**Bulkhead union for 1/4 inch high-purity gas lines**

**Who and why**
- Builders of gas boxes and instrument panels need to carry a gas or vacuum line through a panel and open it on either side for service.
- The product is a straight bulkhead union with a male metal gasket face seal at each end.

**Must fit**
- Flat gasket: 11.9 x 5.6 x 0.7 mm. The opposing gland seals on a 7.85 mm circle and has a 4.6 mm bore.
- Gasket retainer: grips an 11.4 mm h9 head that ends 3.2 mm from the seal.
- Female nut: 9/16-18 UNF, centred on a 12.2 mm pilot that ends 4.8 mm from the seal. Its mouth reaches 12.7 mm past the seal when finger tight, and it is then turned a further 1/8 turn.
- Panel: 2 to 10 mm thick, with one plain hole of 14.5 to 15.1 mm and no other fixings. The hole itself need not be gas-tight.
- Tools: the 3/4 inch spanners already used on the female nuts.

**Targets**
- 600 bar cold and 450 bar at 450 °C, with stainless gaskets. Vacuum service too.
- Helium leak: at most 1 x 10⁻⁹ standard cm³/s.
- Bore finish to match the line's tubes: Ra 0.25 µm or smoother.
- Overall length: at most 65 mm.
- Clean-room use, with no grease or sealant. Gases are nitrogen, argon, helium, hydrogen and oxygen.

**Volume and cost**
- 20,000 a year.
- A premium product: cleanliness and tightness come before price.

**Maker**
- A precision turning shop.
- Its lathes feed only round bar; any other section is loaded as cut blanks.
- It has no burnishing equipment.

## Design

**What the line asks of the fitting**

The end interfaces are fixed. What remains open is how the union grips the panel, how long it is, what it is made of and how the sealing faces are produced.

Three loads matter:
- **Gas pressure in the wall:** 60 MPa cold, 45 MPa at 450 °C.
- **Thrust on each end thread:** pressure acts out to the 7.85 mm seal circle, so 60 MPa x 48.4 mm² = 2.9 kN, plus the force that seats the gasket.
- **Spanner torque:** the body must be held while the female nuts and the panel clamp are tightened.

**Decisions**

**1. One solid body from seal to seal.** The alternative is two standard ends welded to a threaded sleeve. That puts welds in the gas path, each to be smoothed and inspected inside a 4.6 mm bore. A single piece has no internal joint, so the only seals are the two gaskets.

**2. Grip the panel between a fixed hexagon and a lock nut.** A snap ring would be quicker to fit, but panels vary by 8 mm and it would need a groove for each thickness. A nut covers the range with one part. A lead of 1.411 mm on a pitch diameter of about 13.4 mm gives a thread angle of 1.9°, well below the friction angle of dry steel, so the clamp force alone cannot unscrew the nut.

**3. Run the seal thread on as the clamp thread.** A separate, larger shank thread would keep the two jobs apart, but M16 will not enter a 14.5 mm hole. The 14.29 mm seal thread passes with 0.21 mm to spare on diameter. The lock nut also clears the 12.2 mm pilot, because its thread is at least 12.75 mm inside.

**4. Set the lengths by what must sit side by side.**
- The female nut needs 12.7 mm plus 1/8 turn (0.18 mm), so 12.9 mm.
- The long end must hold a 10 mm panel, a 6.35 mm lock nut and 12.9 mm, which is 29.25 mm. It is 33.0 mm, leaving 3.75 mm between the two nuts.
- The short end is 15.7 mm, leaving 2.8 mm before the hexagon.
- With a 7.9 mm hexagon the total is 56.6 mm.

**5. Make the lock nut 6.35 mm thick for the thinnest panel.** Full thread starts 4.05 mm from the shoulder. On a 2 mm panel the nut spans 2 to 8.35 mm, so 4.3 mm lies on full thread. Its countersink takes about 0.85 mm of that, which leaves nearly two and a half turns. A 4 mm nut would hold by less than one.

**6. Use strain-hardened 316 bar.** The equivalent stress at the bore is √3 x p x D²/(D² − d²).
- In the 11.4 mm head over the 4.6 mm bore, 600 bar gives 124 MPa.
- At the flared mouth, 6.35 mm inside and 10.6 mm outside, it gives 162 MPa if that slice is treated as a long tube of that size.

I allow 0.6 of yield. Annealed 316, at about 205 MPa, allows 123 MPa and fails. Bar to ASTM A479 level 1 yields at 450 MPa and allows 270 MPa. This supports a cold rating of 689 bar, where the two stresses are 143 and 186 MPa. Nothing is welded, so there is no weld for the low-carbon 316L grade to protect, and 316 is the stronger when hot.

**7. Seal on a rounded bead, 0.4 mm proud.** The 1/8 turn closes the joint by 0.176 mm, or 0.088 mm per bead. The ring around the bead then still stands 0.31 mm clear of the gasket, so the bead takes the whole seating force. With a 0.9 mm radius the contact is about 0.78 mm wide, and its inner edge lies 0.74 mm from the edge of a centred gasket's hole. The bore flares from 4.6 to 6.35 mm at the bead's foot, which avoids a square step there.

**8. Cut a relief behind each thread.** It is 12.2 mm across, below the thread root of about 12.6 mm, and 3.0 mm long, which is just over two pitches for the threading tool to run out. A 0.4 mm radius joins it to the hexagon, since a sharp corner there would concentrate the clamp's tension and the spanners' twist.

**9. Start from drawn hexagon bar.** Round bar could be fed automatically, but it would have to be at least 22 mm to hold the corners. That is 21% more metal in section, and six flats would then need milling. Drawn 19.05 mm hexagon already fits the 3/4 inch spanner. The price is sawing and loading blanks. Forging saves little, because the bore, threads and seals must be cut anyway.

**Making the two pieces**

Body, stainless steel 316:
- Saw the blank, turn the long end, then turn the short end. Each bead is cut in the same chucking as its thread, so that it starts true before grinding. The limit on its finished axial run-out is 0.02 mm, against the 0.088 mm bite.
- Single-point both threads.
- Drill the bore from both ends, as it is 12 diameters deep. Ream to 4.53 mm and hone to 4.58 mm.
- Form grind each ring, bead and mouth with one fine stone, removing 0.04 mm. One stone spans the bead, so no line between two tools is left on its crest. This replaces burnishing.
- Electropolish, which takes 0.01 mm off each face and brings the bore to 4.60 mm. Passivate and clean. Tumbling is ruled out because it would dent the beads.

Lock nut, stainless steel 316:
- Saw, face, chamfer and drill on the lathe, then tap right through.
- Tumble, passivate and clean. Both mouths are countersunk so no feather edge is left.

Bought in: push-on polyethylene protectors for the beads, as packing. Gaskets, glands and female nuts belong to the line.

**Assembly**

1. Gauge the threads and inspect both beads at 10x.
2. Spin the lock nut onto the long end.
3. Fit the protectors and double bag under nitrogen.
4. On site, take off the long end's protector and the nut, pass the long end through the panel without touching its bead, and refit the nut.
5. Align the body with the tubes, hold its hexagon and tighten the nut.
6. Take off the other protector, fit new gaskets, make up each end and leak test.

**Check against the brief**

| Target | Verdict |
|---|---|
| End interfaces | Met: 9/16-18 UNF, 7.85 mm bead circle, 11.4 mm head, 12.2 mm pilot, 4.6 mm bore |
| Panel 2 to 10 mm | Met for length: nearly two and a half turns engaged on the thinnest; 16.6 mm free for the female nut on the thickest, 12.9 needed. Strength not shown: the lock nut's torque, and its load on those turns and the relief, must be worked out |
| Hole 14.5 to 15.1 mm, no other fixings | Met for entry: the shank is 14.29 mm, against 14.5. Seating a thin panel off centre stays open, as below |
| 3/4 inch spanners | Met: both hexagons are 19.05 mm |
| 600 bar cold | Met by calculation for the wall: 162 MPa against 270 allowed; proof test to follow |
| 450 bar at 450 °C | To be tested: 122 MPa at the mouth, against 180 allowed if hot yield is about 300 MPa |
| Vacuum and helium leak | To be tested on made-up joints |
| Bore Ra 0.25 µm | To be tested: set as the limit, with 0.13 µm on the beads |
| Length 65 mm | Met: 56.6 mm |
| No grease or sealant | Met in the design; dry running of the lock nut to be tested |
| Clean room, five gases | Nitrogen, argon and helium: met, as they are inert. Not shown for hydrogen, which can embrittle hardened 316, or oxygen, in which it can burn at pressure: assess both before release. Cleanliness to be tested |
| 20,000 a year, premium | Not costed: price and machine hours for this volume are still to be worked out |

**Weak spots still open**
- The seal has no hard stop, so overtightening damages the beads. A scratched bead means a new body. The packing must state the 1/8 turn.
- A 2 mm panel sits in the relief, not on the thread. In a 15.1 mm hole the body can shift 1.05 mm off centre before the hole's edge meets the root radius, so the fitter must align it before tightening. To rule this out, the radius must be sunk into the hexagon's face or a centring ring added.
- The lock nut runs bare stainless on bare stainless and may gall if spun on fast or dirty. If the dry test shows galling, the nut needs silver plating or an unlike alloy.

design.py (build123d, millimetres) builds the pieces and their assembly, and ends with product, the parts list, where each made piece names the folder of its shop programs. Its other words: bodies: what moves as one, the first standing still; joints: a tree, each at 0 in the pose drawn; stops: copies that meet at the end of a range; order: each copy with the way it comes from, and how far; show: about six seconds of the product at work; stands: false if it is held, hung or bolted down; mounted: what a wall, door or bench holds; comes_out: pulls right out; part_of: the larger machine; yearly: how many are made in a year; spec: the ratings, loads, sizes and flows of such a product; tolerances: datums, sizes and fits that matter, by piece.

FILE: design.py
"""Metal gasket face seal bulkhead union, 1/4 inch, with its panel lock nut."""
from math import cos, radians, sqrt, tan

from build123d import *


# Thread 9/16-18 UNF, right hand
THREAD_D = 14.29
PITCH = 1.411

# Drawn hexagon bar, 3/4 in; 316 and not 316L, since nothing is welded to it and it is the stronger when hot
# The rated pressure puts 143 MPa on the bore when cold and 108 at 537 C, where the bar yields at about 300
BAR_TEMPER = "ASTM A479 strain-hardened level 1, yield 450 MPa min"
HEX_AF = 19.05
HEX_CORNER_R = HEX_AF / 2 / cos(radians(30))

# Face seal 1/4 male, at both ends; depths count from the bead's crest
BORE_D = 4.6
MOUTH_DEPTH = 1.2
BEAD_D = 7.85  # lands on the standard gasket, 11.9 x 5.6
BEAD_HEIGHT = 0.4
BEAD_R = 0.9
BEAD_WIDTH = 2 * sqrt(BEAD_R**2 - (BEAD_R - BEAD_HEIGHT) ** 2)
HEAD_D = 11.4  # the nose's tip has the size of the standard gland's head, and takes the same gasket retainer
HEAD_LENGTH = 3.2
NOSE_D = 12.2  # the standard's pilot in the female nut
NOSE_LENGTH = 4.8
NOSE_START = HEAD_LENGTH + (NOSE_D - HEAD_D) / 2  # after a 45 degree step
THREAD_START = NOSE_LENGTH + (THREAD_D - NOSE_D) / 2  # after a 45 degree lead-in
BLEND_R = 0.4  # at each head's rim and at the hexagon's faces

LENGTH = 56.6
SHORT_END = 15.7
LONG_END = 33.0
SHOULDER = LENGTH - LONG_END  # bears on the panel
ENDS = [(0, 1), (LENGTH, -1)]  # each bead's crest, and the way from it into the body
RELIEF_D = 12.2
RELIEF_LENGTH = 3.0
THREAD_END = RELIEF_LENGTH + (THREAD_D - RELIEF_D) / 2  # from the hexagon, after a 45 degree run-out
BODY_CHAMFER_ANGLE = 20

# Lock nut
NUT_THICK = 6.35
NUT_CHAMFER_ANGLE = 15
NUT_SINK_D = 14.6
NUT_GAP = 5.5
NUT_TURN = 30  # degrees between its flats and the body's


def corner_drop(angle):
    """How far a chamfer that starts at the flats sets the hexagon's corners back."""
    return (HEX_CORNER_R - HEX_AF / 2) * tan(radians(angle))


def hexagon(thick, angle):
    """A length of hexagon bar from z = 0, its corners chamfered at both faces."""
    drop = corner_drop(angle)
    with BuildPart() as bar:
        with BuildSketch():
            RegularPolygon(HEX_CORNER_R, 6)
        extrude(amount=thick)
        with BuildSketch(Plane.XZ):
            Polygon((HEX_AF / 2, 0), (HEX_CORNER_R, 0), (HEX_CORNER_R, drop), align=None)
            Polygon((HEX_AF / 2, thick), (HEX_CORNER_R, thick - drop), (HEX_CORNER_R, thick), align=None)
        revolve(axis=Axis.Z, mode=Mode.SUBTRACT)
    return bar.part


def male_end(length):
    """A face seal 1/4 male end: the bead's crest at z = 0, the hexagon's face at z = length."""
    bead_in = ((BEAD_D - BEAD_WIDTH) / 2, BEAD_HEIGHT)
    bead_out = ((BEAD_D + BEAD_WIDTH) / 2, BEAD_HEIGHT)
    head_end = (HEAD_D / 2, HEAD_LENGTH)
    with BuildPart() as end:
        with BuildSketch(Plane.XZ):
            with BuildLine():
                # Sealing bead
                ThreePointArc(bead_in, (BEAD_D / 2, 0), bead_out)
                # Flat ring and head
                FilletPolyline(bead_out, (HEAD_D / 2, BEAD_HEIGHT), head_end, radius=BLEND_R)
                # Nose, thread, relief, bore and flared mouth
                Polyline(head_end, (NOSE_D / 2, NOSE_START), (NOSE_D / 2, NOSE_LENGTH),
                         (THREAD_D / 2, THREAD_START), (THREAD_D / 2, length - THREAD_END),
                         (RELIEF_D / 2, length - RELIEF_LENGTH), (RELIEF_D / 2, length),
                         (BORE_D / 2, length), (BORE_D / 2, MOUTH_DEPTH), bead_in)
            make_face()
        revolve(axis=Axis.Z)
    return end.part


def make_body():
    with BuildPart() as body:
        # Wrench hexagon
        with Locations((0, 0, SHORT_END)):
            add(hexagon(SHOULDER - SHORT_END, BODY_CHAMFER_ANGLE))
        # Short end
        add(male_end(SHORT_END))
        # Long end; its bead and mouth repeat the short end's
        with Locations(Location((0, 0, LENGTH), (180, 0, 0))):
            add(male_end(LONG_END))
        # The bore runs straight through the hexagon
        Hole(BORE_D / 2)
        # Blends where the reliefs meet the hexagon
        circles = body.edges().filter_by(GeomType.CIRCLE)
        at_hexagon = circles.filter_by_position(Axis.Z, SHORT_END - BLEND_R, SHOULDER + BLEND_R)
        fillet(at_hexagon.filter_by(lambda edge: abs(edge.radius - RELIEF_D / 2) < 0.01), BLEND_R)
    return body.part


def make_lock_nut():
    with BuildPart() as nut:
        add(hexagon(NUT_THICK, NUT_CHAMFER_ANGLE))
        # 9/16-18 UNF-2B right through
        Hole(THREAD_D / 2)
        # Countersinks; the far one repeats the near one
        mouths = nut.edges().filter_by(GeomType.CIRCLE).group_by(SortBy.RADIUS)[0]
        chamfer(mouths, (NUT_SINK_D - THREAD_D) / 2)
    return nut.part


if __name__ == "__main__":
    lying = Location((0, 0, HEX_CORNER_R), (0, 90, 0))
    assembly = Compound(children=[
        lying * make_body(),  # Body-1
        lying * Location((0, 0, SHOULDER + NUT_GAP), (0, 0, NUT_TURN)) * make_lock_nut(),  # Lock nut-1
    ])


def on_axis(x):
    return [x, 0, HEX_CORNER_R]


def nut_angle(travel):
    return 360 * travel / PITCH


NUT_OFF = LONG_END - NUT_GAP  # travel until the nut is clear of the long tip
NUT_FREE = NUT_OFF - NOSE_LENGTH  # travel until it leaves the thread
RING_R = (BEAD_D + BEAD_WIDTH + HEAD_D - 2 * BLEND_R) / 4  # middle of the flat ring round each bead
NOSE_SEATS = [(HEAD_D, HEAD_LENGTH / 2), (NOSE_D, (NOSE_START + NOSE_LENGTH) / 2)]  # diameter, and depth of its middle
WETTED_RA = 0.25
BEAD_RA = 0.13
# Working pressure with stainless gaskets, and the share of it that holds up to each temperature
RATED_BAR = 689
DERATING = {38: 1, 204: 0.96, 315: 0.85, 537: 0.76}
RATED_CELSIUS = [-28, max(DERATING)]

product = {
    "name": "Face seal bulkhead union, 1/4 in",
    "yearly": 20000,
    "pieces": {
        # Electropolished all over: the turned faces are bright, the drawn flats stay matt
        "Body": {"folder": "body", "material": "stainless steel 316", "temper": BAR_TEMPER,
                 "finish": "polished stainless steel",
                 "threads": [{"male": True, "d": THREAD_D, "pitch": PITCH, "from": [0, 0, THREAD_START],
                              "to": [0, 0, SHORT_END - THREAD_END]},
                             {"male": True, "d": THREAD_D, "pitch": PITCH, "from": [0, 0, LENGTH - THREAD_START],
                              "to": [0, 0, SHOULDER + THREAD_END]}]},
        "Lock nut": {"folder": "lock_nut", "material": "stainless steel 316", "temper": BAR_TEMPER,
                     "finish": "stainless steel",
                     "threads": [{"male": False, "d": THREAD_D, "pitch": PITCH,
                                  "from": [0, 0, 0], "to": [0, 0, NUT_THICK]}]},
    },
    "bodies": {"body": ["Body-1"], "nut": ["Lock nut-1"]},
    "joints": [{"name": "lock nut", "type": "screw", "on": "body", "moves": "nut", "pitch": PITCH,
                "at": on_axis(SHOULDER + NUT_GAP), "axis": [1, 0, 0],
                "range": [nut_angle(-NUT_GAP), nut_angle(NUT_FREE)], "comes_out": True}],
    "stops": [{"joint": "lock nut", "at": nut_angle(-NUT_GAP), "between": ["Lock nut-1", "Body-1"]}],
    # The nut passes over the nose and is then screwed to its place
    "order": [{"put": ["Body-1"]}, {"put": ["Lock nut-1"], "from": [1, 0, 0], "travel": NUT_OFF + 2}],
    "show": [{"move": {"lock nut": nut_angle(2 - NUT_GAP)}, "seconds": 1.5},
             {"move": {"lock nut": nut_angle(NUT_FREE / 2)}, "seconds": 5, "steady": True}],
    # In use the user's panel is clamped between the body's hexagon and the nut
    "stands": False,
    "mounted": ["Body-1"],
    "part_of": "gas panel",
    "tolerances": {
        "Body": {"general": "ISO 2768-fH",
                 "datums": [[(HEX_AF + THREAD_D) / 4, 0, SHOULDER], [BORE_D / 2, 0, LENGTH / 2]],
                 "features": [{"at": [0, 0, LENGTH / 2], "d": BORE_D, "size": "JS11", "ra": WETTED_RA},
                              *[{"at": [RING_R, 0, tip + inward * BEAD_HEIGHT], "place": 0.1} for tip, inward in ENDS],
                              *[{"at": [d / 2, 0, tip + inward * depth], "size": "h9", "position": 0.1}
                                for tip, inward in ENDS for d, depth in NOSE_SEATS]],
                 # Make-up sinks a bead 0.088 into its gasket; the run-out is axial, about the thread of the same end
                 "beads": [{"at": [BEAD_D / 2, 0, tip], "ra": BEAD_RA, "profile": 0.02, "run_out": 0.02,
                            "height": [-0.03, 0.03], "flaws": "none at 10x, on every piece"} for tip, _ in ENDS]},
    },
    "spec": {
        "size": [LENGTH, 2 * HEX_CORNER_R, 2 * HEX_CORNER_R],
        "grams": 70,  # with the threads cut
        "mates": [["Body-1", "face seal 1/4 male", on_axis(0), [-1, 0, 0]],
                  ["Body-1", "face seal 1/4 male", on_axis(LENGTH), [1, 0, 0]],
                  ["Body-1", "panel hole 14.5", on_axis(SHOULDER), [1, 0, 0]]],
        "wetted": ["Body-1"], "meets": ["N2", "Ar", "He", "H2", "O2"],
        "vacuum": ["Body-1"], "mbar": 1e-9, "bar": RATED_BAR, "range_c": RATED_CELSIUS, "celsius": RATED_CELSIUS,
        # "bar" is the cold rating: hotter, or with a softer gasket, these hold
        "derating": [{"to_c": celsius, "bar": round(RATED_BAR * share)} for celsius, share in DERATING.items()],
        "gaskets": {"stainless": {"cold_bar": RATED_BAR, "to_c": max(DERATING)},
                    "nickel": {"cold_bar": 551, "to_c": 315}, "copper": {"cold_bar": 440, "to_c": 204}},
        "packing": "a push-on polyethylene protector over each bead, double bagged in nitrogen",
        "flows": [{"of": "nitrogen", "bar": RATED_BAR, "bore": BORE_D,
                   "in": on_axis(2 * MOUTH_DEPTH), "out": on_axis(LENGTH - 2 * MOUTH_DEPTH)}],
        "loads": [{"in": "Body-1", "bar": RATED_BAR}],
    },
}
